We want to sell a corded robotic pool cleaner to owners of home pools up to 10 m long and 3 m deep. It has to scrub and vacuum the floor and climb the walls, in chlorinated water up to 30 °C, and then sit in the sun on the deck. It should travel at 13 m a minute, pump 17 m³ an hour, filter down to 50 micrometres and hold 1 kg of wet debris. The owner must be able to empty it without tools. A dealer should be able to change the cable with a screwdriver, without opening the sealed electronics.

Some things are fixed. The poolside supply is the one we already have: 29 V, 6.2 A, and it trips at 7.5 A. The cable is our 14 mm floating one, 18 m long, with two 1 mm² cores. Robot and cable go into our standard carton, 610 x 457 x 305 mm inside. Keep the robot under 10 kg without its cable. People will haul it out full of water, by the handle or by the cable, so allow 200 N for either. A 12 mm test finger mustn't reach anything that spins in the pump.

We plan 30,000 a year, and I'd like the works cost under 160 euros without the supply. We're an injection moulding shop with a hand assembly line. I'd rather pay for moulds than for hours. The line has screwdrivers and small presses, but no welding or gluing stations, and I don't want to add any.

**Design reasoning**

**What the brief turns into**

- Wall climbing needs a force that presses the robot to the wall, and little weight under water.
- The supply leaves 6.2 A for everything. Eighteen metres of two 1 mm² cores are about 0.63 ohm.
- Three metres of water put 0.3 bar on anything sealed.
- Lifting gives 200 N at the handle or the cable anchor. The water and debris over the bottom lid I take as 110 N.
- No welding or gluing means screws, snaps, press fits and a gasket.

**Design decisions**

1. **The pump's jet holds the robot to the wall.** The pump stands upright in the middle and blows out through the roof. 17 m³/h is 4.7 kg/s; through about 3,100 mm² of open grille it leaves at 1.5 m/s, which gives 7 N. A pump that blew out at the rear would give thrust along the wall and none into it.

2. **One motor drives both tracks.** A motor for each side would steer better, but the pump takes 4.2 A and a drive motor 1.6 A. Two drives make 7.4 A, over the supply's 6.2 A. They also add 1.25 kg and a second set of shaft seals to the cost. With one drive the total is 5.8 A; the cable drops 3.7 V and leaves 25 V for 24 V motors. The robot steers by stopping the pump: without the jet, the far track carries almost nothing and the driven one pulls the body round. Foam floats high on the gear motor's side trim it for this.

3. **The rollers are the cross shafts.** The drive pulley has 12 teeth and each roller wheel 20. At 100 rpm the track runs 100 x 0.129 m = 12.9 m a minute. The roller tubes carry the torque to the far track, so no separate shaft is needed. A third brush between them would take 83 mm of the 227 mm that the filter has.

4. **The tracks tension themselves.** Each is plain TPU, stretched 8 mm over fixed wheels. With a modulus near 30 MPa and a 21 x 3 mm band, that is about 15 N when new; TPU relaxes, so what a season leaves must be measured and the wheels enlarged to suit. A corded belt would need a tensioner on each side. Two guide wheels press the track's back down beside the pulley for more wrap. The motor's 2.5 N m at a 20.5 mm radius could pull 122 N, while the tracks slip on the floor below 10 N (estimate). In a jam the track jumps teeth first, so much of that surplus can't be used.

5. **One watertight box holds both motors and the board.** It is glass-filled PP with 3.5 mm walls, open only at its lid, two shafts and the cable socket. Fourteen screws close the lid on a 3 mm cord squeezed 23 %. Each shaft passes two FKM lip seals with grease between them. The motors draw 139 W and deliver 73 + 26 W, so 40 W become heat. They are screwed up against a 3 mm aluminium plate under the roof, the gear motor by way of an aluminium angle, and the pumped water runs over that roof. At about 1 K a watt the plate sits near 70 °C in a 30 °C pool; the pump motor's protector trips at 110 °C.

6. **A three-bladed propeller sits directly on the pump shaft.** Its pitch is 48 mm, so 2,800 rpm sweeps 28 m³/h through the annulus between the 22 mm hub and the 70 mm tips. The target is 61 % of that. Its inlet under the duct is 18 mm high, and with the bottom lid off a hand fits up beside the motor box. So 16 bars stand on the box's roof between the duct's four guides, with gaps of 10 mm at most. They take about 15 % of the inlet's area, which costs some flow, and leave 3,300 mm², a little more than the outlet's grille has.

7. **The filter wraps round the box and leaves through the floor.** A canister lifted out at the top would need the place of pump and outlet. A felt bag with two lobes beside the box gives about 0.21 m² of felt and 3.6 litres. It stands on a bottom lid that hangs on two latches. Rubber flaps over the intakes fall shut on the dirt when the pump stops.

8. **Two side frames and two extruded walls make the chassis.** One deep moulded tub would need slides on both flanks for all the wheel posts. Flat ABS frames carry posts, bushes and latches on their faces. The walls between them have one section throughout, so they are sawn from a PVC extrusion.

9. **Lifting loads go to the frames.** The ASA handle stands on the shell, and four screws tie the shell to the frames. The handle lies behind the rear pair, so a 200 N pull puts about 110 N on each of those. The cable's pull ends in a two-piece clamp on the motor box, and the core from there to its plug lies slack.

**Making it at 30,000 a year**

- Most pieces are injection moulded. The usual draft is 1°, or 0.6° on teeth and journals.
- ASA is used for what the sun sees, ABS for frames and bottom lid, acetal for wheels, HDPE for wet bushes, and TPE for bumpers, flaps and brush strips.
- Roller tubes and cross walls are PVC extrusions, sawn to length.
- The heat plate is stamped in one stroke; the motor bracket is an extruded angle, sawn and drilled.
- The bag is two felt bands, die-cut and sewn, over two bent stainless hoops.
- Floats and climbing rings are moulded foam, except the two end floats, which are cut from rod.
- Bought: motors, seals, gasket, hem cord, connectors, swivel, cable set and stainless screws.

**Assembly**

1. Fit heat plate, motors, seals, socket and board in the box; close the lid; add impeller and trim float.
2. Press strips, rings and stubs onto the roller tubes.
3. Lay the rollers in a nest and build frames, cross walls and motor unit round them.
4. Add pulleys, wheels, tracks and guide wheels, then snap on the side covers.
5. Fit handle and front cover to the shell.
6. Pass the cable's small plug through the shell, plug it in and clamp the cable. Lower the shell and screw it down.
7. Add boot, shoulder panels, duct and outlet cover.
8. Put the bag on the bottom lid and latch it in.

For a cable change, four screws free the shell and four more free the clamp. The plug then unscrews from outside the box. Brush strips peel off and the slit rings open with the rollers in place.

**Against the brief**

- Travel, 13 m/min: to be tested. The calculation gives 12.9 without slip.
- Flow, 17 m³/h: to be tested. Gaps round the filter chamber let in about a tenth past a clean bag (estimate).
- 50 micrometres: missed. The water that passes the felt meets it, that leakage doesn't. Before release, soft lips must close the gaps at the bottom lid, its latches and the shell; the model doesn't have them. Their section, how they are pressed on and how they cross the latches without stiffening them have to be worked out, and what still leaks has to be measured.
- 1 kg of debris: room for it in 3.6 litres; to be tested with leaves.
- Wall climbing: to be tested. At 3 N of weight under water (estimate) against 7 N of jet, the tracks need a friction of 0.43.
- Supply: not shown yet. Normal running takes 5.8 A of 6.2 A, a margin of 6 % on assumed motor currents. The controller limits the drive to 2.0 A, as 4.2 + 2.0 = 6.2 A; at 2.5 A the robot would draw 6.7 A, which is over the rating but under the 7.5 A trip. This leaves less torque to break free of a jam, about 3.1 N m against 3.9. The sum has no margin, so the pump's true current and the limit's tolerance must still be checked.
- Mass: met, 8.5 kg of the 10 kg allowed.
- Carton: met. The robot is 440 x 401 x 230 mm, which leaves 170 mm at one end for the cable: about 18 turns, 430 x 280 mm outside, bundled 70 mm thick.
- 200 N lift: to be tested, with the lid's latches under their 110 N. The handle's bar sees roughly 12 MPa and the clamp's ears 23 MPa; ASA yields near 45, PP-GF30 breaks near 80. The clamp bites into the cable's foam jacket, so its grip is the least certain; if it slips, it must hold the core's 6.5 mm sheath instead. Swivel and splice take the same pull and need a rating for it.
- 3 m depth: the box lid's ribs see about 24 MPa, also of 80, but heat and creep have still to be worked out; seals to be tested.
- 30 °C water: to be tested at full load.
- Chlorine and sun: open. Chlorine attacks acetal, so wheels, pulleys and stubs need a soak test or another plastic; the TPU must be an ether grade, and TPU and TPE UV-stabilised.
- Test finger: met, with the lid latched or off. No opening of the outlet passes more than 11 mm, and from below the felt stands in the way. With the lid off, the bars round the impeller's inlet pass no more than 10 mm. No switch stops the pump then, so the owner should still switch off the supply first.
- Emptying without tools: met, two latches.
- Cable change: met; the motor box stays shut.
- Cost: not costed; pieces and hours must be summed against the 160 euros before moulds are ordered. One drive motor, no encoders, tracks without tensioners, sawn extrusions and wheels shared by both sides serve it.

Weak spots still open: the floats that help steering make the robot sink heeled about 40° (estimate) before it rights itself; tests must show that it always does, and if not, the end floats must be trimmed, while the driven track keeps the weight that it steers by. The climbing rings have a larger radius than the track's pitch line, 41.7 against 34.2 mm, so they scrub and need a foam proved against that wear. Lugs and brushes meet a wall 3.6 mm before the corner bumpers do, so their life on rough walls has to be measured.

design.py (build123d, millimetres) builds the pieces and their assembly, and ends with product, the parts list, where each made piece names the folder of its shop programs. Its other words: bodies: what moves as one, the first standing still; joins: how the copies of a body hold; joints: a tree, each at 0 in the pose drawn; couples: gears, screws, belts and cables; rolls: how it runs on the floor; cables: drawn only; order: each copy with the way it comes from, and how far; show: about six seconds of the product at work; along: threaded on before the wire is fixed; limbs: a latch, tab or flap that bends as part of its piece; yearly: how many are made in a year; spec: the ratings, loads, sizes and flows of such a product; drives: what moves each axis; tools: tool points with their payload. Part 1 of 3:

FILE: design.py
"""Corded, tracked robotic pool cleaner: one drive motor, one pump motor, a filter bag on a bottom lid."""

import math
from functools import cache

from build123d import *

# The scoop is at +x, the handle at -x. Pieces of the two sides are drawn with x along the robot, y up and z outward from its middle.

DRAFT = 1  # degrees, moulded walls
FINE_DRAFT = 0.6  # degrees, teeth, journals and the motor box
SHUT_OFF = 3  # degrees, openings at which one half of a mould shuts on the other
INSIDE_R, OUTSIDE_R, ROOT_R = 1.2, 2, 1  # corners between moulded walls; where walls and ribs stand on one floor
PILOT, CLEAR, BOSS, WELL, SCREW_HEAD = 3.1, 4.4, 8.4, 9, 3.2  # for 3.9 mm thread-forming screws: pilot, clearance, boss, room for the head, its height

# ---- Shell
WALL = 3
INLAY = 2.2  # thickness of the flush plates and depth of their recesses
SEAM = 0.4  # gap between neighbouring covers
HALF_WIDTH, HALF_LENGTH, CORNER = 200, 215.5, 11
# Control points (x, y, z) of half the shell: one row a section from rear to front, each from the roof out to the flank.
SHELL_NET = [
    [(-216, 65, 20), (-216, 125, 20), (-216, 170, 20), (-216, 187, 20), (-215, 196, 20), (-210, 200, 20)],
    [(-215, 65, 60), (-215, 125, 60), (-215, 170, 60), (-215, 186, 60), (-214, 195, 60), (-209, 199, 60)],
    [(-210, 65, 93), (-208, 125, 93), (-210, 166, 95), (-211, 183, 97), (-211, 192, 97), (-207, 198, 96)],
    [(-190, 65, 133), (-180, 122, 130), (-166, 150, 128), (-165, 168, 124), (-165, 178, 123), (-164, 197, 123)],
    [(-148, 65, 171), (-142, 125, 166), (-130, 160, 164), (-123, 174, 148), (-121, 177, 139), (-120, 197, 139)],
    [(-82, 65, 205), (-78, 125, 204), (-71, 166, 195), (-68, 181, 168), (-66, 184, 152), (-65, 196, 151)],
    [(-11, 65, 217), (-9, 125, 214), (-7, 166, 206), (-5, 185, 186), (-4, 193, 166), (-3, 197, 152)],
    [(59, 65, 208), (58, 125, 205), (57, 167, 199), (55, 187, 184), (51, 194, 165), (49, 197, 151)],
    [(120, 65, 182), (119, 125, 180), (118, 169, 177), (115, 188, 168), (109, 195, 153), (104, 197, 141)],
    [(172, 65, 142), (172, 125, 142), (172, 172, 141), (171, 189, 138), (166, 196, 130), (161, 198, 122)],
    [(213, 65, 103), (213, 125, 103), (213, 172, 103), (213, 188, 103), (212, 196, 101), (207, 198, 97)],
    [(215, 65, 62), (215, 125, 62), (215, 172, 62), (215, 187, 62), (214, 196, 62), (209, 199, 61)],
    [(216, 65, 20), (216, 125, 20), (216, 172, 20), (216, 187, 20), (215, 196, 20), (210, 200, 20)],
]
FLANK_STEPS = [(0.95, 0.9), (0.85, 0.7), (0.7, 0.35)]  # the flat flank below each row, as shares of its x and its height
CROWN, CROWN_SPAN, ARCH_SHOULDER, ARCH_END = 110, 72, 95, (208, 44)  # the arch between shell and side cover
MOUTH_HALF, MOUTH_TOP, MOUTH_R = 191.5, 85, 16  # the openings for the two rollers
FOOT_OUTLINE = [(-166, 112), (-161, 131), (-149, 149), (-134, 162), (-117, 169), (-99, 172), (-80, 172), (-66, 166),
                (-61, 153), (-64, 138), (-73, 123), (-91, 104), (-116, 95), (-143, 93), (-160, 98)]
PANEL_OUTLINE = [(11, 166), (9, 175), (15, 183), (32, 186), (66, 187), (100, 186), (130, 180), (147, 168),
                 (144, 154), (120, 143), (82, 136), (46, 135), (25, 144), (15, 156)]
PANEL_RIBS = [(19, 146, 180), (37, 146, 181), (56, 147, 181), (77, 149, 180), (98, 152, 177)]  # x at the middle, inner and outer y
RIB_R, RIB_HEIGHT, RIB_SWEEP = 4, 1.5, 8
PANEL_NOTCH, PANEL_PEG = (11, 167), (36, 152)
PANEL_GATE = (60, 134.8)  # a flat 0.4 deep on the panels' inner edge keeps the gate's stub off the shell
REAR_WELL, FRONT_WELL = (-122, 169, 140), (124, 169, 155)  # where the shell stands on each side frame
CUP_D, CUP_FLOOR = 13, 2  # the shoulder panel's screw cup
SKIRT_X, SKIRT_FOOT, SKIRT_T = 176, 93.1, 1.5  # ribs that close the filter chamber, in grooves of the cross walls
# Lower edge (x, z) of the lips that lap the side frames from inside, and their play; suction draws the frames onto them
LIP_EDGE, LIP_PLAY = [(-176, 107), (-140, 134), (-116, 134), (-104, 154), (-56, 180), (0, 188), (56, 180), (104, 164), (116, 148), (142, 146), (176, 121)], 0.25
HOLLOW_AT, HOLLOW_R, HOLLOW_HALF, HOLLOW_END_R = (-164, 209), 60, 50, 40  # leaves 31 for the fingers under the handle
AIR_HOLES, AIR_HOLE_D, AIR_NOTCH_ANGLE = [(-8, 53), (-8, -53)], 5, 105  # the dome's air goes under the outlet cover and out of the outlet
CABLE_D, CABLE_AT, BOOT_SEAT, BOOT_HOLE = 14, (18, 118), 210.5, 20  # the cable's small plug passes the boot's hole

# ---- Outlet cover and front cover
COVER_WALL = 2.5
HOOD_NET = [
    [(-90, 30, 180), (-86, 60, 180), (-74, 84, 180), (-58, 102, 180), (-40, 116, 180)],
    [(-78, 28, 205), (-74, 55, 205), (-64, 76, 204), (-50, 96, 199), (-34, 116, 184)],
    [(-63, 25, 223), (-59, 48, 223), (-51, 66, 222), (-40, 89, 209), (-26, 118, 186)],
    [(-45, 28, 225), (-42, 58, 224), (-36, 73, 224), (-27, 95, 211), (-15, 121, 188)],
    [(10, 35, 227), (10, 68, 226), (10, 79, 226), (10, 100, 213), (10, 124, 190)],
    [(75, 35, 222), (75, 72, 221), (75, 85, 220), (72, 103, 204), (66, 126, 180)],
    [(130, 38, 202), (130, 78, 201), (130, 91, 200), (127, 112, 180), (118, 130, 155)],
    [(178, 40, 178), (178, 82, 177), (177, 96, 176), (174, 118, 150), (160, 133, 122)],
    [(193, 40, 171), (193, 84, 170), (192, 98, 168), (189, 120, 140), (178, 134, 105)],
    [(195, 40, 152), (195, 86, 152), (195, 102, 149), (195, 122, 125), (186, 134, 96)],
    [(199, 42, 88), (199, 88, 88), (199, 112, 88), (198, 130, 88), (190, 135, 88)],
]
HOOD_SEAM = [(24, 140), (57, 107), (77, 82), (92, 45), (97, 0)]  # half of the seam between the two covers
SCOOP_X, SCOOP_HALF, SCOOP_TOP, SCOOP_R = 186, 96, 155, 22
VENTS = [((91, 78), (81, 93)), ((97, 81), (87, 96))]
AIR_SLOT_X, AIR_SLOT_HALF = 173, 80
BROW_X, BROW_HALF, BROW_R, BROW_HEIGHT = 167, 90, 9, 1
SPRUE_FLAT = 215.7  # the front cover's two highest corners are levelled for its sprue
OUTLET_D, OUTLET_FOOT = 72, 209
GRILLE_Z, GRILLE_HEIGHT, GRILLE_BARS, GRILLE_RING, GRILLE_BAR = 210, 6, 12, 50, 1.8
OUTLET_SCREWS = [(-48, 0, 214.5), (60, 59, 210.5), (60, -59, 210.5)]  # top of each boss of the shell
FRONT_SCREWS = [(x, s * y, z) for x, y, z in ((110, 70, 191), (155, 82, 170)) for s in (1, -1)]
TOP_BUMPER_NOSE, TOP_BUMPER_HEIGHT, TOP_BUMPER_PEGS = 76, 3, [(53, 13), (53, -13)]
PEG_D, BARB = 4, 0.5  # pull-through pegs of the soft pieces

# ---- Handle, drawn with x across the robot, y up along its legs and z toward the front
HANDLE_LEAN, HANDLE_ROOT = 38, (-130, 0, 160)
# Sections from a foot to the middle: outer and inner point of the seam, depth of the front and the back half, fullness of each.
HANDLE_ROWS = [
    ((172, -40), (118, -40), 68, 25, 1.0, 0.45),
    ((161, -5), (111, -10), 52, 19, 0.95, 0.5),
    ((147, 30), (103, 15), 38, 14, 0.9, 0.65),
    ((135, 63), (99, 28), 30, 10, 0.8, 0.85),
    ((128, 76), (95, 35), 28, 9, 0.62, 0.9),
    ((100, 76), (83, 35), 28, 9, 0.6, 0.9),
    ((70, 73), (64, 35), 28, 9, 0.62, 0.9),
    ((0, 73), (0, 35), 28, 9, 0.62, 0.9),
]
HANDLE_SCREWS = [(s * x, y) for x, y in ((45, 53), (116, 42)) for s in (1, -1)]
FOOT_SCREWS, FOOT_SCREW_Z, FOOT_BOSS_TOP = [(119, 1), (134, -1.8)], 22, 21  # x and y of the seats of their heads
HANDLE_VENTS, HANDLE_VENT_D = [(46, 62), (-46, 62)], 2
HANDLE_GATE_X, STUB_ROOM = 111, 0.8  # each half is gated on the seam under one cap, and has room for the other's stub under the other
HANDLE_LINE, HANDLE_STEP = 0.19, 0.8  # the seam round the opening, as a share of the front half's girth, is a moulded step
CAP_WALL, CAP_FOOT, CAP_FRONT, CAP_INNER, CAP_PEG_X = 1.6, 210.5, -150, 93, 103

# ---- Side covers
COVER_FOOT, BEVEL_TOP, BEVEL = 14, 27, 3.5
RELIEF_HALF, RELIEF_TOP, RELIEF_DEPTH = 115, 80, 1.2
SLOTS_X, SLOT_Y, SLOT_W, SLOT_H = (-111, 0, 111), 20, 10.5, 2
BUMPER_X, BUMPER_TOP, BUMPER_FOOT, BUMPER_PROUD, BUMPER_PEG = 192, 40, 16.5, 0.6, (198, 33)
TAB_IN, TAB_OUT, TAB_END, TAB_FOOT = 191.5, 194, 209, 23.5  # the tab behind each bumper
WHEEL_CUTOUT = [(153, 10), (165, 21), (BUMPER_X, 21), (BUMPER_X, 10)]  # the track wheels' flanges show through these
COVER_POSTS, COVER_POST_D = [(-129, 42), (129, 42)], 12  # posts of the side frame that carry and locate the cover
HOOK_W, HOOK_T, HOOK_BARB, HOOK_CATCH = 9, 2.4, 1.5, 169.5  # a snap hook behind each outer slot
HOOK_Y, STOP_GAP = SLOT_Y + SLOT_H / 2, 1  # the hooks' underside; play between the cover's stops and the wheels' screws

# ---- Tracks and wheels
LUG_PITCH, LUGS, FIRST_LUG = 21.5, 46, 19
LUG_HEIGHT, LUG_NECK, LUG_TIP, BAND = 6, 5.6, 8, 3
TOOTH_HEIGHT, TOOTH_ROOT, TOOTH_TIP, TOOTH_PLAY = 3.5, 6.2, 3.6, 0.3
TRACK_IN, TRACK_OUT = 166, 187
TRACK_BITE = 0.6  # all five wheels stand this far into the track as moulded: that stretches it by 8 mm, to about 15 N
WHEEL_TEETH, PULLEY_TEETH = 20, 12
WHEEL_R, PULLEY_R = (n * LUG_PITCH / 4 / math.pi for n in (WHEEL_TEETH, PULLEY_TEETH))
AXLE_X, AXLE_Z = 178, WHEEL_R + BAND / 2 + LUG_HEIGHT  # lugs, brushes and rings reach a wall 3.6 before the bumpers
DRIVE_Z, GUIDE_X, GUIDE_Z, GUIDE_D = 100, 47, 89.8, 29
FLANGE_IN, FLANGE_OUT, WEB_IN, WEB_OUT = 187.3, 189.2, 182, 184.7
FLANGE_STEP_R, FLANGE_STEP = 29, 0.6
POST_D, POST_END, RUNNING = 12, 185, 0.4  # water-lubricated journals and their play

# ---- Rollers: two, with no third brush between them
TUBE_D, TUBE_WALL, TUBE_HALF, STRIPS = 50, 2, 153, 8
KEY_W, KEY_DEEP, KEY_NECK, KEY_LIP = 4.6, 4.2, 3.2, 1.7  # the tube's undercut grooves, one for each brush strip
JOURNAL_D, BUSH_PLAY, BUSH_D, BUSH_BEAD, HEX_AF, HUB_IN = 20, 0.3, 26, 0.4, 11, 166.5
FLOOD_D, FLOOD_R = 5, 16.8  # holes in the stubs: the tubes fill with water and hold no air
TABS, TAB_PITCH, TAB_L = 8, 39, 24  # the barbed tabs under each strip
FIN_T, FIN_PITCH, END_FIN_PITCH, FIN_SLIT, SLEEVE = 1.8, 15, 12, 1.4, 2.5
STRIP_HALF, FIN_Y, CROSS_FIN_X = TUBE_D / 2 * math.sin(math.pi / STRIPS) - 0.1, AXLE_Z * math.sin(math.pi / STRIPS / 2), 30
MIDDLE_FINS, END_FINS, RING_WIDTH = 14, 2, 24
RING_IN = MIDDLE_FINS * FIN_PITCH / 2
RING_OUT, RING_BORE, RING_SLIT = RING_IN + RING_WIDTH, TUBE_D + 2 * SLEEVE, 2

# ---- Chassis
FRAME_IN, FRAME_OUT, FRAME_RIB, FRAME_FOOT = 159, 162, 165.5, 16
SHELL_BOSS = 12
# The side frames' top edge follows the shell's underside, behind its lips.
FRAME_TOP = [
    (183, 96), (178, 129), (170, 136), (151, 150), (147, 150), (136, 157), (133, 158.5), (130, 154.5), (117.5, 154.5), (116, 168),
    (106, 171.5), (99, 173.5), (71, 184.5), (59, 188), (42, 191.5), (27, 193.5), (16, 194), (10, 195), (9, 197), (5, 197), (-16, 194.5),
    (-55, 188), (-59, 187.5), (-61, 184.5), (-73, 178.5), (-79, 176), (-115, 156.5), (-118, 154), (-119, 139.5), (-125, 139.5),
    (-126, 146.5), (-130, 146), (-137, 143.5), (-156, 129), (-178, 114), (-183, 96),
]
FIELD_X, FIELD_FOOT, FIELD_TOP, FIELD_T = 68, 62, 128, 4.5  # the thicker field that carries the wheels' posts
FRAME_RIBS = [
    ((-100, FIELD_FOOT), (100, FIELD_FOOT)), ((-140, FIELD_TOP), (160, FIELD_TOP)), ((-172, 102), (-60, 102)), ((60, 102), (172, 102)),
    *(((x, FRAME_FOOT + 1), (x, FIELD_TOP)) for x in (-100, -FIELD_X, FIELD_X, 100)),
]
GUARD_X, GUARD_Z, GUARD_R, GUARD_WALL, GUARD_END = 166, 41, 50, 2.5, 72
PORT_R, PORT_ANGLES, DOWEL_ANGLES, DOWEL_D = GUARD_R + BOSS / 2, (180, 125), (152, 108), 4
DOWEL_SLOT = 1.2  # the upper dowel's hole is this much longer toward the lower one: one places a cross wall, the other only clocks it
LIP_T, SKIRT_LAP, LEDGE = 1.8, 4.5, 3  # the walls of the skirts' grooves and their height; the ledge that the bottom lid shuts on
DRAIN_AT, DRAIN_D, FLAP_T = (-44, 43.5), 34, 1.5
# Each side frame has a tongue whose hook carries the bottom lid; 12 N of a thumb bends it aside, at a strain of 0.7 %.
LATCH_HALF, LATCH_SLIT, LATCH_ROOT, LATCH_TIP, LATCH_HOOK = 16, 1, 58, 10, 3
# The floats lie high on the gear motor's side, against its weight and the cable float's lift on the other side.
# What weight is left under water stands over the driven track; the end floats' length trims it.
TRIM_FLOAT, TRIM_FLOAT_Y, TRIM_FOOT = (190, 94, 26), -108, 3
TRIM_ARCH_R, TRIM_CORNER, APRON_T, APRON_H = 220, 5, 12, 52
END_FLOAT_D, END_FLOAT_BORE, END_FLOAT_L, END_FLOAT_OUT = 48, 10.5, 90, 155
FLOAT_POSTS, FLOAT_POST_D, FLOAT_POST_END = [(-133, 119.5), (133, 119.5)], 12, 114
FLOAT_OUTLINE, FLOAT_T = [(-90, 132), (112, 132), (112, 160), (50, 172), (5, 172), (-55, 152), (-90, 142)], 23
FLOAT_PEGS, FLOAT_PEG_L = [(-20, 150), (60, 150)], 15

# ---- Motor unit
BOX_WALL, BOX_X, BOX_Y, BOX_R, BOX_RIM, BOX_TOP = 3.5, 46, 138, 10, 62, 166  # x, y and r: of the mouth
BOX_CEILING, BOX_FLANGE, FLANGE_T, BOX_FILLET = BOX_TOP - BOX_WALL, 16, 4, 1.8
RIM_SCREWS = [*((s * 57, y) for s in (1, -1) for y in (-124, -62, 0, 62, 124)), *((x, s * (BOX_Y + 10.5)) for s in (1, -1) for x in (-37, 37))]
EARS = [(s * 70, t * 148) for s in (1, -1) for t in (1, -1)]
HANGER_D, HANGER_W, HANGER_TOP, HANGER_WAY = 9.6, 12, BOX_RIM + FLANGE_T + 16, 8.5
CORD, GROOVE_DEEP, GROOVE_W, GASKET_OFFSET, BOX_LID_T = 3, 2.3, 3.8, 4, 3
SEAL_OD, SEAL_W, NOSE_D = 22, 7, 18  # DIN 3760 seals 8 x 22 x 7 and 10 x 22 x 7, two on each shaft with grease between; the motors' pilots
SEAL_SEAT, SEAL_BOSS, PUMP_SEAL_BOSS = 141.2, 17.3, 15  # floor of the drive's seals; lengths of the two seats
GEAR_FACE, GEAR_BOLTS, DRIVE_SHAFT, DRIVE_FLATS = 133, 47, 10, 7
# Both motors are screwed to an aluminium plate, bedded in thermal paste on the roof, which the pumped water cools: about 1 K a watt.
PLATE_T, PLATE_HALF, PLATE_ENDS, PLATE_R, ROOF_BOSS = 3, 43, (-133, 87), 8, 10.5
PUMP_FACE, PUMP_BOLT, PUMP_SHAFT, PUMP_TIP, PUMP_FLAT = BOX_CEILING - PLATE_T, 27, 8, 6, 5
BRACKET_T, BRACKET_HALF, BRACKET_FOOT, BRACKET_END, SUNK_HEAD = 3, 39, 68, -90, 9  # countersinks for ISO 10642 M4
BRACKET_SCREWS = [(s * 34, y) for s in (1, -1) for y in (-119, -97)]
FORK_GAP, FORK_TOP, FIN_FOOT, FIN_TOP = 2.8, 100, 70, 84  # a fork on the box's far end takes a fin of the idler side frame
SOCKET_AT, SOCKET_THREAD, SOCKET_HEX, SOCKET_TOP = (-22, 106), 16, 4, 14  # M12 T-coded power connector, IEC 61076-2-111, in an M16 x 1.5 hole
PLUG_TAIL = (26, 23)  # length of its angled plug's tail, and its height over the roof
CLAMP_Z, CLAMP_H, CLAMP_BITE, CLAMP_T, CLAMP_EAR, CLAMP_EAR_T, CLAMP_SCREW = 189, 12, 1.2, 3, 18.5, 4, 13.3
BOARD_W, BOARD_L, BOARD_T, BOARD_Y, BOARD_Z, BOARD_R = 78, 92, 1.6, 88, 146, 3
BOARD_HOLES, BOARD_HOLE_D = [(33, -40), (-33, -40), (33, 40), (-33, 4)], 3.2
LEAD_HOLE, LEAD_HOLE_D = (-CABLE_AT[0], CABLE_AT[1] - BOARD_Y), 14
SOCKETS, SOCKET_PITCH = {"supply": (8, 37), "pump": (-14, -38), "drive": (16, -38)}, 3.96
IMPELLER_D, IMPELLER_FOOT, IMPELLER_TOP, HUB_D, BLADES, BLADE_SWEEP, BLADE_PITCH, BLADE_T = 70, 186, 203, 22, 3, 96, 48, 2.4
DUCT_FOOT, DUCT_SEAT, DUCT_FLANGE = 184, 206.5, 86
DUCT_PLAY, DUCT_GUIDE_TOP = 0.8, 190  # the duct floats in the shell; four fins of the motor box centre it on the impeller
INLET_BARS, INLET_BAR = 20, 2.5  # the grille round the impeller's inlet; these four fins stand in for every fifth bar

# ---- Bottom lid and filter
LID_FOOT, LID_T, LID_PLAY = 16, 2.5, 0.3
LID_TOP = LID_FOOT + LID_T
BAG_FOOT = LID_TOP + ROOT_R
HEM_X, HEM_Y, HEM_R, HEM_TOP = 105, 135, 12, 32
HEM_CORD, HEM_SQUEEZE = 6, 1.2  # the rubber ring that is sewn to the bag's hem and wedges it in the lid's channel
RIM_TOP, CHANNEL_TOP, CHANNEL_OPEN = LID_TOP + 9, LID_TOP + HEM_CORD, (85, 120)  # at each corner the ring lies bare, for finger and thumb
# A lip of each cross wall, just under the side frames' ledge, shuts the ring in when the lid is latched
HEM_LIP, HEM_LIP_T, HEM_LIP_TOP, HEM_LIP_R = 6, 1.5, RIM_TOP - 0.4, 0.5
GRIP_X, GRIP_W, GRIP_L, GRIP_TOP, GRIP_VENT_D, SPINE_X, KEEL_X, KEEL_FOOT = 16, 22, 70, 42.5, 2.5, (12, 24), (21, 30), 12
INTAKE_X, INTAKE_Y, INTAKE_W, INTAKE_L, INTAKE_TOP = 82.5, 50, 33, 120, 30
FLAP_W, FLAP_L, FLAP_R, FLAP_PEG_X, FLAP_PEGS_Y, FLAP_HINGE = 31, 117, 4, 10.5, (-40, 0, 40), 7
BAG_T, BAG_TOP, BAG_SADDLE, BAG_LOBE, BAG_R, HOOP_D, HOOP_Y, HOOP_R = 1, 158, 49, 68, 8, 3, 121, 15
TOE_R, TOE_END, TOE_BITE = 4.5, 132.5, 4  # each hoop's legs spring outward, and its toes catch under bridges of the lid
HOOP_X = (HEM_X + BAG_LOBE) / 2

# ---- Cable set
BOOT_RIBS, EGG_L, EGG_D, SWIVEL_D, SWIVEL_L, SLEEVE_L, PLUG_D, PLUG_L = 4, 95, 60, 34, 106, 72, 37, 69
EGG_BORE, CORE_D = CABLE_D - 0.5, 6.5  # the sheathed core goes on from the clamp to the motor unit without its foam jacket
# Where float, swivel, splice and plug lie, and a point toward which each axis runs.
EGG_AT, SWIVEL_AT = ((125, 62, 237), (215, 40, 199)), ((77, -52, 237), (-17, -82, 275))
SLEEVE_AT, PLUG_AT = ((141, -151, 174), (86, -141, 219)), ((242, -182, 115), (183, -263, 113))
LEAD = [
    (18, 118, 226), (24, 111, 259), (41, 96, 271), (69, 76, 260), (170, 51, 218), (229, 39, 186), (284, 35, 143),
    (326, 25, 97), (342, -3, 66), (336, -30, 56), (316, -52, 59), (282, -71, 82), (239, -75, 127), (193, -65, 178), (130, -48, 211),
    (77, -52, 237),
]
COIL = [
    (-17, -82, 275), (-33, -106, 288), (-31, -138, 298), (-10, -162, 291), (15, -163, 272), (51, -144, 240), (86, -141, 219),
    (141, -151, 174), (184, -148, 140), (234, -140, 98), (276, -117, 65), (303, -90, 61), (313, -61, 79), (296, -38, 103), (266, -31, 126),
    (216, -34, 163), (162, -27, 207), (107, -5, 244), (65, 4, 268), (30, -4, 281), (-3, -25, 286), (-28, -56, 285), (-35, -94, 272),
    (-22, -129, 266), (4, -155, 256), (39, -165, 245), (98, -153, 222), (133, -141, 199),
    (182, -128, 154), (230, -123, 112), (287, -113, 77),
    (317, -96, 61), (334, -61, 62), (331, -37, 76), (308, -18, 109), (257, -14, 157), (203, -11, 198), (145, -5, 239), (90, -7, 268),
    (29, -20, 290), (-2, -43, 298), (-10, -72, 299), (4, -113, 292), (33, -140, 275), (85, -162, 245), (123, -164, 211), (170, -150, 171),
    (221, -130, 138), (258, -112, 108), (301, -108, 86), (325, -86, 75), (334, -55, 82), (325, -32, 107), (299, -35, 135), (267, -64, 149),
    (223, -102, 162), (184, -110, 180), (147, -94, 205), (103, -51, 240), (73, -32, 262), (40, -40, 292), (20, -70, 304), (15, -104, 301),
    (32, -129, 295), (70, -138, 284), (133, -132, 257), (188, -123, 229), (241, -112, 194),
    (293, -91, 154), (328, -82, 128), (337, -93, 103),
    (326, -111, 77), (302, -126, 70), (270, -134, 88), (258, -128, 112), (250, -133, 145),
    (225, -139, 174), (186, -136, 204), (147, -120, 222),
    (115, -89, 233), (96, -58, 252), (73, -25, 283), (40, -18, 303), (17, -36, 314), (11, -65, 319), (23, -96, 314), (53, -112, 301),
    (118, -115, 272), (177, -108, 234), (230, -99, 191), (279, -87, 147), (332, -73, 103), (350, -55, 84), (354, -24, 78), (346, 2, 88),
    (331, 13, 108), (306, 3, 135), (263, -39, 169), (223, -61, 195), (163, -72, 230), (99, -70, 262), (37, -54, 280), (11, -61, 295),
    (0, -85, 317), (15, -111, 332), (41, -126, 331), (82, -123, 311), (134, -108, 279), (190, -91, 238), (242, -77, 205), (290, -67, 167),
    (335, -54, 122), (361, -29, 91), (370, 0, 83), (366, 28, 91), (348, 45, 112), (316, 43, 144), (266, 23, 186), (210, 10, 223),
    (148, 12, 258), (92, 17, 287), (59, 10, 305), (37, -17, 320), (40, -50, 324), (60, -71, 319), (102, -77, 304), (161, -67, 277),
    (214, -59, 246), (267, -50, 212), (318, -35, 170), (358, -14, 136), (373, -17, 112), (375, -35, 87), (363, -60, 77), (336, -83, 87),
    (313, -94, 110), (282, -126, 116),
]

SUBTRACT, INTERSECT = Mode.SUBTRACT, Mode.INTERSECT
NEAR = Location(Plane.XZ)
FAR = Rot(0, 0, 180) * NEAR
SIDES = (NEAR, FAR)
HANDLE = Location(Plane(HANDLE_ROOT, x_dir=(0, 1, 0), z_dir=(math.cos(math.radians(HANDLE_LEAN)), 0, math.sin(math.radians(HANDLE_LEAN)))))


# ---------------------------------------------------------------- Features used all over


def slope(degrees):
    return math.tan(math.radians(degrees))


def cone(d, z0, z1, at=(0, 0), draft=DRAFT):
    """A boss or core pin along z, d across at z0 and narrower toward z1."""
    base, height = Plane((at[0], at[1], z0), z_dir=(0, 0, z1 - z0)), abs(z1 - z0)
    return Solid.make_cone(d / 2, d / 2 - height * slope(draft), height, base) if draft else Solid.make_cylinder(d / 2, height, base)


def pilot(z0, z1, at=(0, 0), d=PILOT, draft=FINE_DRAFT):
    """A cored hole for a thread-forming screw, d across where that grips, with its lead-in at z0."""
    return cone(d + 10 * slope(draft), z0, z1, at, draft).fuse(cone(d + 1, z0, z0 + math.copysign(0.6, z1 - z0), at, 45))


def dowel(d, z0, z1, at):
    """A moulded pin from z0, with a lead-in at its tip."""
    neck = z1 + math.copysign(1, z0 - z1)
    return cone(d, z0, neck, at, FINE_DRAFT).fuse(cone(d - 2 * abs(neck - z0) * slope(FINE_DRAFT), neck, z1, at, 30))


def block(x0, x1, y0, y1, z0, z1):
    return Solid.make_box(abs(x1 - x0), abs(y1 - y0), abs(z1 - z0), Plane((min(x0, x1), min(y0, y1), min(z0, z1))))


def tapered(width, length, radius, z0, z1, at=(0, 0), draft=DRAFT):
    """A rounded rectangle at z0, drawn to z1 with draft."""
    with BuildPart() as body:
        for z, less in ((z0, 0), (z1, abs(z1 - z0) * slope(draft))):
            with BuildSketch(Plane((at[0], at[1], z))):
                RectangleRounded(width - 2 * less, length - 2 * less, radius - less)
        loft(ruled=True)
    return body.part


def rib(a, b, thick, z0, z1, draft=DRAFT):
    """A straight rib or slot with round ends, from a to b."""
    middle, run = (Vector(a) + Vector(b)) / 2, Vector(b) - Vector(a)
    with BuildPart() as body:
        for z, wide in ((z0, thick), (z1, thick - 2 * abs(z1 - z0) * slope(draft))):
            with BuildSketch(Plane((middle.X, middle.Y, z), x_dir=run)):
                SlotCenterToCenter(run.length, wide)
        loft(ruled=True)
    return body.part


def crowned(body, radius):
    """The body with the edge of its top rounded."""
    return body.fillet(radius, body.faces().sort_by(Axis.Z)[-1].edges())


def floors(part, z):
    """The part's level faces at z."""
    return part.faces().filter_by(Plane.XY).filter_by_position(Axis.Z, z - 0.01, z + 0.01)


def roots(part):
    """The edges round all that stands on, or is sunk into, the middle of a face."""
    return [edge for face in part.faces() for wire in face.inner_wires() for edge in wire.edges()]


def turned(*profile):
    """The profile (r, z) revolved about z."""
    with BuildPart() as body:
        with BuildSketch(Plane.XZ):
            Polygon(*profile, align=None)
        revolve(axis=Axis.Z)
    return body.part


def barbed_peg(z0, z1, at):
    """A soft peg that is pulled down through a wall; its barb catches at z1."""
    r = PEG_D / 2
    return Pos(*at) * turned((0, z0), (r, z0), (r, z1), (r + BARB, z1), (r + BARB, z1 - 0.5), (r - 0.6, z1 - 2.2), (0, z1 - 2.2))


# ---------------------------------------------------------------- Sculpted bodies, skinned over the sections of a control net


@cache
def shares(count, t):
    """The share of each control point in a cubic spline at t, from 0 to 1."""
    knots, t = [0] * 3 + [k / (count - 3) for k in range(count - 2)] + [1] * 3, min(max(t, 0), 1 - 1e-12)
    share = [float(a <= t < b) for a, b in zip(knots, knots[1:])]
    for degree in (1, 2, 3):
        rising = [s and s * (t - knots[i]) / (knots[i + degree] - knots[i]) for i, s in enumerate(share)]
        share = [rising[i] + share[i + 1] - rising[i + 1] for i in range(len(share) - 1)]
    return [(i, s) for i, s in enumerate(share) if s]


def spot(net, u, v, depth=0):
    """The point of a net's surface, or the one that lies depth under it."""
    def at(a, b):
        return Vector([sum(s * t * net[i][j][k] for i, s in shares(len(net), a) for j, t in shares(len(net[0]), b)) for k in range(3)])

    step = 1e-4
    if not depth:
        return at(u, v)
    return at(u, v) - (at(u + step, v) - at(u - step, v)).cross(at(u, v + step) - at(u, v - step)).normalized() * depth


def sculpted(sections, flat=False):
    """A solid skinned over open sections. Its two ends are plane, and so is its open side if flat."""
    sheet = Face.make_surface_from_array_of_points(sections, tol=0.05, min_deg=3, max_deg=3)
    middle = sections[len(sections) // 2]
    first, last, left, right = (sheet.edges().sort_by_distance(p)[0]
                                for p in (sections[0][len(middle) // 2], sections[-1][len(middle) // 2], middle[0], middle[-1]))
    chords = [Edge.make_line(end @ 0, end @ 1) for end in (first, last)]
    under = Face(Wire([left, chords[0], right, chords[1]])) if flat else Face.make_surface_from_curves(left, right.reversed())
    return Solid(Shell([sheet, under, Face(Wire([first, chords[0]])), Face(Wire([last, chords[1]]))])).fix()


def both_halves(rows):
    return [[*((x, -y, z) for x, y, z in row[::-1]), (row[0][0], 0, row[0][2]), *row] for row in rows]


def dome(net, depth, sections, points):
    """The solid under a net's surface, less depth all round; its first and last sections lie level."""
    rows = [[spot(net, i / sections, j / points, depth) for j in range(points + 1)] for i in range(sections + 1)]
    for end in (0, -1):
        rows[end] = [Vector(p.X, p.Y, net[end][0][2] - depth) for p in rows[end]]
    return sculpted(rows)


def flank(row):
    (x, _, z), low = row[-1], SHELL_NET[0][0][2]
    return [(x * along, HALF_WIDTH - (z - low) * up * slope(DRAFT), low + (z - low) * up) for along, up in FLANK_STEPS]


SHELL_SURFACE = both_halves([row + flank(row) for row in SHELL_NET])
HOOD_SURFACE = both_halves(HOOD_NET)


@cache
def skin(depth=0):
    return dome(SHELL_SURFACE, depth, 36, 56)


@cache
def hood(depth=0):
    return dome(HOOD_SURFACE, depth, 36, 36)


def top_of(body, at):
    """The highest point of a body over the point at, and the normal there."""
    return max(body.find_intersection_points(Axis((at[0], at[1], 0), (0, 0, 1))), key=lambda hit: hit[0].Z)


def height_of(body, at):
    return top_of(body, at)[0].Z


@cache
def on_skin(x, y):
    return top_of(skin(), (x, y))


def pocket(outline, by, side=1):
    """A smooth outline on the shell's +y or -y side, grown by that much. Its wall stands square to the shell wherever that leaves draft."""
    around, rings, steps = list(zip(outline[-1:] + outline[:-1], outline, outline[1:] + outline[:1])), [[], [], [], []], [0]
    turn = math.copysign(1, sum(p[0] * b[1] - p[1] * b[0] for _, p, b in around))
    for a, p, b in around:
        (top, normal), out = on_skin(*p), Vector(b[1] - a[1], a[0] - b[0]).normalized() * turn
        lean = max(normal.dot(out) / normal.Z, slope(4))
        up, across = (out * lean + Vector(0, 0, 1)).normalized(), (out - Vector(0, 0, lean)).normalized()
        low, high = (top + across * by + up * h for h in (-8, 3))
        for ring, point in zip(rings, (Vector(low.X, low.Y, 90), low, high, Vector(high.X, high.Y, 230))):
            ring.append(Vector(point.X, side * point.Y, point.Z))
        steps.append(steps[-1] + math.dist(p, b))
    curves = [Edge.make_spline(ring, periodic=True, parameters=steps) for ring in rings]
    return Solid.make_loft([Wire([c.trim(k / 4, (k + 1) / 4) for k in range(4)]) for c in curves], ruled=True)


def handle_net(way):
    """The control net of the handle's front half (1) or back half (-1)."""
    rows = [((-o[0], o[1]), (-i[0], i[1]), *rest) for o, i, *rest in HANDLE_ROWS] + HANDLE_ROWS[-2::-1]
    net = []
    for outer, inner, front, back, front_full, back_full in rows:
        deep, full = (front, front_full) if way > 0 else (-back, back_full)
        section = [(0, 0), (0.015, 0.55), (0.06, 1), (full / 2, 1.02), (0.96 * full, 0.9), (0.985, 0.3), (1, 0)]
        net.append([(inner[0] + (outer[0] - inner[0]) * s, inner[1] + (outer[1] - inner[1]) * s, deep * t) for s, t in section[::way]])
    return net


@cache
def grip(way, depth=0):
    """The handle's front half (1) or back half (-1), less depth. A hollow reaches past the seam and past the feet."""
    net, sections, points = handle_net(way), 48, 16
    rows = [[spot(net, i / sections, j / points, depth) for j in range(points + 1)] for i in range(sections + 1)]
    for row in rows:
        for end in (0, -1):
            row[end] = Vector(row[end].X, row[end].Y, -way * 0.3 * (depth > 0))
    for end in (0, -1):
        rows[end] = [Vector(p.X, HANDLE_ROWS[0][0][1] - depth, p.Z) for p in rows[end]]
    return sculpted(rows, flat=True)


# ---------------------------------------------------------------- Shell and the plates that lie in it


def arch(lower=0, reach=300, half=300):
    """All that lies under the arched seam between shell and side cover, in a side's coordinates."""
    (end_x, end_z), rise = ARCH_END, (ARCH_SHOULDER - ARCH_END[1]) / (ARCH_END[0] - CROWN_SPAN)
    with BuildPart() as under:
        with BuildSketch(Plane((0, -lower, -half))):
            with BuildLine():
                Spline((-CROWN_SPAN, ARCH_SHOULDER), (0, CROWN), (CROWN_SPAN, ARCH_SHOULDER), tangents=((1, rise), (1, -rise)))
                Polyline((CROWN_SPAN, ARCH_SHOULDER), (end_x, end_z), (reach, end_z), (reach, -50), (-reach, -50),
                         (-reach, end_z), (-end_x, end_z), (-CROWN_SPAN, ARCH_SHOULDER))
            make_face()
        extrude(amount=2 * half)
    return under.part


def gateway(half, foot, top, radius, x0, x1, lean):
    """An opening along x with leaning sides and round upper corners."""
    less = (top - foot) * slope(lean)
    with BuildPart() as opening:
        with BuildSketch(Plane.YZ.offset(x0)) as outline:
            Polygon((-half, foot), (half, foot), (half - less, top), (less - half, top), align=None)
            fillet(outline.vertices().group_by(Axis.Y)[-1], radius)
        extrude(amount=x1 - x0)
    return opening.part


@cache
def shell_below():
    """What lies under the shell's rim: the side arches and the roller openings."""
    return (NEAR * arch()).fuse(gateway(MOUTH_HALF + ARCH_END[1] * slope(SHUT_OFF), 0, MOUTH_TOP, MOUTH_R, -300, 300, SHUT_OFF))


def sided(points):
    return [(p[0], s * p[1], *p[2:]) for s in (1, -1) for p in points]


def rear_well(at):
    return cone(WELL + 0.6, at[2] + WALL, 200, at, -DRAFT)


def finger_hollow(more=0):
    """A barrel along the handle's bar, grown by more."""
    r, half = HOLLOW_R + more, HOLLOW_HALF + HOLLOW_END_R + more
    with BuildPart() as barrel:
        with Locations((HOLLOW_AT[0], 0, HOLLOW_AT[1])):
            Cylinder(r, 2 * half, rotation=(90, 0, 90))
        fillet(barrel.edges().filter_by(GeomType.CIRCLE), HOLLOW_END_R + more)
    return barrel.part


def frame_lip(side):
    """A drafted rib inside the shell, along the top of a side frame."""
    out, high = FRAME_IN - LIP_PLAY, 36
    more = high * slope(FINE_DRAFT)
    section = [(out, 0), (out + more, high), (out - SKIRT_T - more, high), (out - SKIRT_T, 0)]
    return Solid.make_loft([Wire.make_polygon([(x, side * y, z + up) for y, up in section]) for x, z in LIP_EDGE], ruled=True)


@cache
def shell_outside():
    with BuildPart() as outside:
        add(skin())
        add(finger_hollow(), mode=SUBTRACT)
        add([pocket(outline, 0, side).cut(skin(INLAY)) for outline in (FOOT_OUTLINE, PANEL_OUTLINE) for side in (1, -1)], mode=SUBTRACT)
        top = OUTLET_SCREWS[0][2]
        add([cone(DUCT_FLANGE + 10, 200, top), cone(BOOT_HOLE + 9.4, 200, BOOT_SEAT, CABLE_AT),
             *(cone(BOSS + 0.4, p[2] - 12, p[2], p) for p in OUTLET_SCREWS), *(cone(WELL + 6.5, p[2] - 30, p[2], p) for p in FRONT_SCREWS)])
        wells = [*map(rear_well, sided([REAR_WELL])), *(cone(CUP_D + 0.5, p[2] + WALL, 200, p, -DRAFT) for p in sided([FRONT_WELL]))]
        add([cone(DUCT_FLANGE + 2 * DUCT_PLAY, DUCT_SEAT, 220, draft=-DRAFT), *wells,
             *(pilot(p[2], p[2] - 12, p) for p in OUTLET_SCREWS)], mode=SUBTRACT)
    return outside.part


@cache
def shell_room():
    with BuildPart() as room:
        add(skin(WALL))
        add([finger_hollow(WALL), cone(DUCT_FLANGE + 7.6, DUCT_SEAT - WALL, 220, draft=-DRAFT)], mode=SUBTRACT)
        fillet(roots(room), INSIDE_R)
        add([rib((x, 1.4 - FRAME_IN), (x, FRAME_IN - 1.4), SKIRT_T, SKIRT_FOOT, 160, -FINE_DRAFT) for x in (SKIRT_X, -SKIRT_X)], mode=SUBTRACT)
        fillet([edge for edge in roots(room) if abs(edge.center().X) > SKIRT_X - WALL], INSIDE_R / 2)
        add([pocket(outline, WALL, side).cut(skin(INLAY + WALL)) for outline in (FOOT_OUTLINE, PANEL_OUTLINE)
             for side in (1, -1)], mode=SUBTRACT)
        tubes = [*((WELL + 5.6, p) for p in sided([REAR_WELL])), *((CUP_D + 5.5, p) for p in sided([FRONT_WELL])),
                 *((BOSS, (x, y, z - 14)) for x, y, z in OUTLET_SCREWS)]
        add([*(cone(d, p[2], 220, p, -DRAFT) for d, p in tubes), *foot_pads()], mode=SUBTRACT)
        add([frame_lip(1), frame_lip(-1)], mode=SUBTRACT)
        add([tapered(8, 4, 0.5, z, 185, (x, math.copysign(FRAME_IN + 0.8, y)), -DRAFT) for x, y, z in sided([FRONT_WELL])], mode=SUBTRACT)
        add([cone(BOOT_HOLE + 4.6, 195, BOOT_SEAT - WALL, CABLE_AT), *(cone(WELL + 1, p[2] - 30, p[2] - WALL, p) for p in FRONT_SCREWS)])
    return room.part


def shell_holes():
    screws = [*sided([REAR_WELL, FRONT_WELL]), *((x, y, z - WALL) for x, y, z in FRONT_SCREWS)]
    pegs = [cone(PEG_D, 190, 210, p, 0) for p in sided([PANEL_PEG])]
    flank_vents = [cone(AIR_HOLE_D - 1, 210, 190, p) for p in sided([PANEL_NOTCH])]  # the air over the tracks leaves by the panels' notches
    return [cone(OUTLET_D + 6 + 2 * DUCT_PLAY, DUCT_SEAT + 1, DUCT_SEAT - WALL - 1),
            cone(BOOT_HOLE, BOOT_SEAT + 1, BOOT_SEAT - WALL - 1, CABLE_AT, 0), *(cone(AIR_HOLE_D, 215, 208, p) for p in AIR_HOLES),
            *(cone(CLEAR, p[2] - 1, p[2] + WALL + 1, p, 0) for p in screws), *pegs, *flank_vents, *foot_slots(CLEAR, 0.8, 3.8)]


def make_shell():
    with BuildPart() as shell:
        add(shell_outside())
        add(shell_below(), mode=SUBTRACT)
        add(shell_room(), mode=SUBTRACT)
        add(shell_holes(), mode=SUBTRACT)
    return shell.part


def foot_plate_outline(side):
    x, y, z = REAR_WELL
    return pocket(FOOT_OUTLINE, -SEAM, side).cut(cone(WELL + 1.6, 200, 120, (x, side * y)))


def foot_plate_holes(side):
    return [slot for slot in foot_slots(CLEAR + 0.6, 4.3, 6.5) if slot.center().Y * side > 0]


def make_foot_plate(side):
    with BuildPart() as plate:
        add(foot_plate_outline(side))
        add(skin(), mode=INTERSECT)
        add(skin(INLAY), mode=SUBTRACT)
        add(foot_plate_holes(side), mode=SUBTRACT)
    return plate.part


def panel_outline(side):
    notch = cone(6, 230, 120, (PANEL_NOTCH[0], side * PANEL_NOTCH[1]), -DRAFT / 2)
    return pocket(PANEL_OUTLINE, -SEAM, side).cut(notch, block(0, HALF_LENGTH, 0, side * PANEL_GATE[1], 80, 240))


def panel_rib(x, inner, outer, side):
    """A curved grip rib that rises out of the panel and sinks into it again."""
    points = []
    for t in (-1, -0.5, 0, 0.5, 1):
        at = (x + RIB_SWEEP * (t - 0.5) ** 2 / 1.5, side * ((inner + outer) / 2 + t * (outer - inner) / 2))
        top, normal = on_skin(*at)
        points.append(top - normal * (RIB_R - RIB_HEIGHT + (RIB_HEIGHT + 0.3) * t**4))
    path = Edge.make_spline(points)
    return Solid.sweep(Face(Wire.make_circle(RIB_R, Plane(points[0], x_dir=(path % 0).cross(Vector(1, 0, 0)), z_dir=path % 0))), path)


@cache
def panel_outside(side):
    x, y, z = FRONT_WELL
    with BuildPart() as outside:
        add(skin())
        add([panel_rib(*r, side) for r in PANEL_RIBS])
        add(cone(WELL, z + WALL + CUP_FLOOR, 200, (x, side * y), -DRAFT), mode=SUBTRACT)
    return outside.part


@cache
def panel_room(side):
    (x, y, z), peg = FRONT_WELL, (PANEL_PEG[0], side * PANEL_PEG[1])
    return skin(INLAY).cut(cone(CUP_D, z + WALL, 200, (x, side * y), -DRAFT), cone(PEG_D + 0.06, 194, 210, peg, 0))


def panel_holes(side):
    x, y, z = FRONT_WELL
    return [cone(CLEAR, z + 2, z + 6, (x, side * y), 0)]


def make_shoulder_panel(side):
    with BuildPart() as panel:
        add(panel_outline(side))
        add(panel_outside(side), mode=INTERSECT)
        add(panel_room(side), mode=SUBTRACT)
        add(panel_holes(side), mode=SUBTRACT)
    return panel.part


# ---------------------------------------------------------------- Outlet cover, front cover


def hood_side(way):
    """All that lies in front of the covers' seam (1) or behind it (-1)."""
    seam = [(x + way * SEAM, y) for x, y in HOOD_SEAM + [(x, -y) for x, y in HOOD_SEAM[-2::-1]]]
    with BuildPart() as side:
        with BuildSketch(Plane.XY.offset(60)):
            with BuildLine():
                Spline(*seam)
                Polyline(seam[-1], (seam[-1][0], -200), (way * 300, -200), (way * 300, 200), (seam[0][0], 200), seam[0])
            make_face()
        extrude(amount=220, dir=(0, 0, 1))
    return side.part


@cache
def outlet_outside():
    return hood().cut(*(cone(WELL, z + COVER_WALL, 235, (x, y), -DRAFT) for x, y, z in OUTLET_SCREWS))


def air_notches():
    return [Rot(0, 0, s * AIR_NOTCH_ANGLE) * rib((OUTLET_D / 2 - 1, 0), (OUTLET_D / 2 + 8, 0), 4, OUTLET_FOOT - 1, 230, SHUT_OFF) for s in (1, -1)]


@cache
def outlet_room():
    collar = cone(OUTLET_D + 2 * COVER_WALL, OUTLET_FOOT, 235, draft=-DRAFT)
    room = hood(COVER_WALL).cut(collar, *(cone(WELL + 4.4, z, 235, (x, y), -DRAFT) for x, y, z in OUTLET_SCREWS))
    return room.fillet(ROOT_R, roots(room)).fuse(*(notch & hood(COVER_WALL) for notch in air_notches()))


@cache
def outlet_below():
    """The shell's top, let down under the outlet's collar, and the notch for the cable boot."""
    return skin().cut(cone(DUCT_FLANGE, OUTLET_FOOT - 3, 235, draft=-3)).fuse(cone(BOOT_HOLE + 13, 195, 225, CABLE_AT, SHUT_OFF))

def outlet_holes():
    top = GRILLE_Z + GRILLE_HEIGHT
    with BuildPart() as water:
        add(cone(OUTLET_D, OUTLET_FOOT - 1, 235, draft=-DRAFT))
        with PolarLocations(0, GRILLE_BARS):
            add(rib((5, 0), (OUTLET_D / 2 + 1, 0), GRILLE_BAR, OUTLET_FOOT - 1, top), mode=SUBTRACT)
        add(cone(GRILLE_RING + GRILLE_BAR, OUTLET_FOOT - 1, top - 1)
            .cut(cone(GRILLE_RING - GRILLE_BAR, OUTLET_FOOT - 1, top, draft=-DRAFT)), mode=SUBTRACT)
        add(cone(15, OUTLET_FOOT - 1, top + 0.5).cut(cone(10.5, OUTLET_FOOT - 1, top + 1, draft=-DRAFT)), mode=SUBTRACT)
    return [water.part, *(cone(CLEAR, z - 1, z + 4, (x, y), 0) for x, y, z in OUTLET_SCREWS),
            *(cone(PEG_D + 0.1, 217, 228, p, 0) for p in TOP_BUMPER_PEGS)]


def make_outlet_cover():
    with BuildPart() as cover:
        add(outlet_outside())
        add(outlet_below(), mode=SUBTRACT)
        add(outlet_room(), mode=SUBTRACT)
        add(hood_side(-1), mode=INTERSECT)
        add(outlet_holes(), mode=SUBTRACT)
    return cover.part


@cache
def front_outside():
    """A low, round brow runs across the cover behind its air slot, and sinks into it at both ends."""
    points = []
    for t in (-1, -0.9, -0.7, -0.35, 0, 0.35, 0.7, 0.9, 1):
        top, normal = top_of(hood(), (BROW_X, t * BROW_HALF))
        points.append(top - normal * (BROW_R - BROW_HEIGHT + (BROW_HEIGHT + 0.5) * t**8))
    path = Edge.make_spline(points)
    section = Face(Wire.make_circle(BROW_R, Plane(points[0], x_dir=(path % 0).cross(Vector(0, 0, -1)), z_dir=path % 0)))
    return hood().fuse(Solid.sweep(section, path))


@cache
def front_room():
    with BuildPart() as room:
        add(hood(COVER_WALL))
        add([cone(BOSS, z, 230, (x, y), -DRAFT) for x, y, z in FRONT_SCREWS], mode=SUBTRACT)
        add([pilot(z, height_of(hood(COVER_WALL), (x, y)) - 0.8, (x, y)) for x, y, z in FRONT_SCREWS])
    return room.part


@cache
def front_below():
    return skin().fuse(gateway(SCOOP_HALF + 1, 90, SCOOP_TOP, SCOOP_R, SCOOP_X, 260, 5))


def front_holes():
    vents = [rib((a[0], s * a[1]), (b[0], s * b[1]), 2, 225, 200.5, 0.5) for a, b in VENTS for s in (1, -1)]
    return [*vents, rib((AIR_SLOT_X, -AIR_SLOT_HALF), (AIR_SLOT_X, AIR_SLOT_HALF), 1.8, 185, 173),
            block(0, 110, -100, 100, SPRUE_FLAT, 230)]


def make_front_cover():
    with BuildPart() as cover:
        add(front_outside())
        add(front_below(), mode=SUBTRACT)
        add(front_room(), mode=SUBTRACT)
        add(hood_side(1), mode=INTERSECT)
        add(front_holes(), mode=SUBTRACT)
    return cover.part


@cache
def top_bumper_outside():
    """A low crescent in front of the outlet: with the handle's caps it carries the robot when that lies on its back."""
    with BuildPart() as crescent:
        for z, less in ((214, -4), (231, 7)):
            with BuildSketch(Plane((TOP_BUMPER_NOSE / 2, 0, z))):
                Ellipse(TOP_BUMPER_NOSE / 2 - less, OUTLET_D / 2 - 3 - less)
        loft(ruled=True)
        add(cone(OUTLET_D + 3, 210, 235, draft=-10), mode=SUBTRACT)
        add(hood(-TOP_BUMPER_HEIGHT), mode=INTERSECT)
    return crescent.part


def top_bumper_pegs():
    return [barbed_peg(height_of(hood(), p) + 1, height_of(hood(COVER_WALL), (p[0] + PEG_D / 2 + BARB, p[1])) - 0.05, p)
            for p in TOP_BUMPER_PEGS]


def make_top_bumper():
    with BuildPart() as bumper:
        add(top_bumper_outside())
        add(hood(), mode=SUBTRACT)
        add(top_bumper_pegs())
    return bumper.part


# ---------------------------------------------------------------- Handle


@cache
def shell_under_handle():
    return HANDLE.inverse() * skin()


def along_leg(shape, x, z):
    """A feature along z, stood along the handle's legs."""
    return Pos(x, 0, z) * Rot(-90, 0, 0) * shape


def foot_screws():
    """The seats of the screws that hold the handle from inside the shell, in the handle's coordinates."""
    return [(s * x, y, FOOT_SCREW_Z) for s in (1, -1) for x, y in FOOT_SCREWS]


def foot_slots(wide, start, end):
    """Upright slots for these screws, between two distances from their heads."""
    ends = [[(HANDLE * Pos(x, y + along, z)).position for along in (start, end)] for x, y, z in foot_screws()]
    return [rib((a.X, a.Y), (b.X, b.Y), wide, a.Z - 5, b.Z + 5, 0) for a, b in ends]


def foot_pads():
    """Flats inside the shell under these screws' heads."""
    return [cone(WELL + 2, 150, 200, tuple((HANDLE * Pos(x, y, z)).position), -DRAFT)
            .cut(HANDLE * block(-200, 200, y - 60, y, -60, 120)) for x, y, z in foot_screws()]


@cache
def handle_feet():
    """The room in the legs' feet, with the bosses that webs tie to the front wall."""
    with BuildPart() as room:
        add(handle_room())
        add([along_leg(cone(BOSS, FOOT_BOSS_TOP, -3).fuse(rib((0, 0), (0, -30), 2.2, FOOT_BOSS_TOP, -3)), x, z)
             for x, _, z in foot_screws()], mode=SUBTRACT)
        add([along_leg(pilot(y + 4, FOOT_BOSS_TOP), x, z) for x, y, z in foot_screws()])
    return room.part


def cap_peg(side, room=0):
    """The peg of a handle cap, or with room its hole, in the seam."""
    top = HANDLE_ROWS[4][0][1]
    place = Location(Plane((side * CAP_PEG_X, top, 0), z_dir=(0, 1, 0)))
    return place * (cone(PEG_D + room, 2, -7, draft=0) if room else barbed_peg(0, -WALL - 1.4, (0, 0)))


def stub_room(way):
    """A pocket in the seam of the front half (1) or the back half (-1), opposite the other half's gate."""
    return tapered(8, 9, 1, 0, way * STUB_ROOM, (way * HANDLE_GATE_X, HANDLE_ROWS[4][0][1] - WALL / 2), 10)


@cache
def handle_room():
    with BuildPart() as room:
        add(grip(1, WALL))
        add([cone(BOSS - 0.4, -1, 45, p, -FINE_DRAFT) for p in HANDLE_SCREWS], mode=SUBTRACT)
        add([pilot(0, height_of(grip(1, WALL), p) - 0.6, p).fuse(cone(BOSS + 2, -1, 0, p, 0)) for p in HANDLE_SCREWS])
    return room.part


def handle_vents():
    """Two holes that let the air out of the bar."""
    return [cone(HANDLE_VENT_D, 11, 25, p, -SHUT_OFF) for p in HANDLE_VENTS]


def handle_step():
    """The step that runs round the opening."""
    net, steps, sections = handle_net(1), 40, []
    for k in range(steps + 1):
        at, under = (spot(net, 0.02 + 0.96 * k / steps, HANDLE_LINE, depth) for depth in (0, 1))
        inward, up = Vector(under.X - at.X, under.Y - at.Y).normalized(), Vector(0, 0, 8)
        sections.append(Wire.make_polygon([at - inward, at + inward * HANDLE_STEP, at + inward * (HANDLE_STEP + 0.15) + up, at - inward + up]))
    return Solid.make_loft(sections)


@cache
def handle_outside():
    return grip(1).cut(handle_step(), *handle_vents())


def make_handle():
    with BuildPart() as handle:
        add(handle_outside())
        add(handle_feet(), mode=SUBTRACT)
        add(shell_under_handle(), mode=SUBTRACT)
        add([stub_room(1), *(cap_peg(s, 0.1) for s in (1, -1))], mode=SUBTRACT)
    return handle.part


@cache
def handle_back_outside():
    return grip(-1).cut(*(cone(WELL - 0.6, -WALL, -30, p, -DRAFT) for p in HANDLE_SCREWS))


@cache
def handle_back_room():
    return grip(-1, WALL).cut(*(cone(WELL + 3.8, 0, -30, p, -DRAFT) for p in HANDLE_SCREWS))


def handle_back_holes():
    return [cone(CLEAR, 0, -WALL - 1, p, 0) for p in HANDLE_SCREWS]


def make_handle_back():
    with BuildPart() as back:
        add(handle_back_outside())
        add(handle_back_room(), mode=SUBTRACT)
        add(shell_under_handle(), mode=SUBTRACT)
        add([*handle_back_holes(), stub_room(-1), *(cap_peg(s, 0.1) for s in (1, -1))], mode=SUBTRACT)
    return back.part


def cap_corner(side):
    return HANDLE.inverse() * block(CAP_FRONT, -200, side * CAP_INNER, side * 150, CAP_FOOT, 240)


@cache
def left_cap():
    with BuildPart() as cap:
        for way in (1, -1):
            add((cap_corner(1) & grip(way, -CAP_WALL)).cut(grip(way)))
        add(cap_peg(1))
    return cap.part


def make_handle_cap(side):
    return left_cap() if side > 0 else mirror(left_cap(), Plane.YZ)


# ---------------------------------------------------------------- Side covers


@cache
def cover_body(less=0):
    """The side covers' outer form below the arch: round at both ends, bevelled along the foot."""
    half, out = HALF_LENGTH - less, HALF_WIDTH - less
    with BuildPart() as body:
        with BuildSketch(Plane.XZ.offset(-130)) as plan:
            Polygon((-half, MOUTH_HALF - 10), (half, MOUTH_HALF - 10), (half, out), (-half, out), align=None)
            fillet(plan.vertices().group_by(Axis.Y)[-1], CORNER - less)
        extrude(amount=130, dir=(0, -1, 0))
        with BuildSketch(Plane.YZ):
            Polygon((BEVEL_TOP, out), (0, out), (0, out - BEVEL * BEVEL_TOP / (BEVEL_TOP - COVER_FOOT)), align=None)
        extrude(amount=HALF_LENGTH + 5, both=True, mode=SUBTRACT)
        add(block(-300, 300, -10, 140, 150, MOUTH_HALF), mode=SUBTRACT)
    return body.part


def relief(z):
    """The shallow lens in a side cover, sunk from z with a sloping edge."""
    with BuildPart() as lens:
        for level, less in ((z + 0.3, -0.7), (z - RELIEF_DEPTH, 3)):
            with BuildSketch(Plane.XY.offset(level)):
                with BuildLine():
                    foot, half = BEVEL_TOP + 0.5 + less, RELIEF_HALF - 2 * less
                    edge = ThreePointArc((-half, foot), (0, RELIEF_TOP - less), (half, foot))
                    Line(edge @ 1, edge @ 0)
                make_face()
        loft(ruled=True)
    return lens.part


def cover_hook(x):
    """A snap hook that reaches over the track into a keeper of the side frame; a blade through the slot under it lifts it."""
    root, tip, top = HALF_WIDTH - COVER_WALL - 1, HOOK_CATCH - 5, HOOK_Y + HOOK_T
    with BuildPart() as hook:
        add(tapered(HOOK_W, HOOK_T, 0.6, root, tip, (x, HOOK_Y + HOOK_T / 2), FINE_DRAFT))
        with BuildSketch(Plane.YZ.offset(x)):
            Polygon((top - 1, HOOK_CATCH), (HOOK_Y - HOOK_BARB, HOOK_CATCH), (HOOK_Y - HOOK_BARB, HOOK_CATCH - 0.8), (top - 1.4, tip), (top - 1, tip),
                    align=None)
        extrude(amount=HOOK_W / 2 - 0.6, both=True)
    return hook.part


def wheel_cutout(end):
    with BuildPart() as cutout:
        with BuildSketch(Plane.XY.offset(MOUTH_HALF)):
            Polygon(*[(end * x, y) for x, y in WHEEL_CUTOUT][::-end], align=None)
        extrude(amount=10, dir=(0, 0, 1))
    return cutout.part
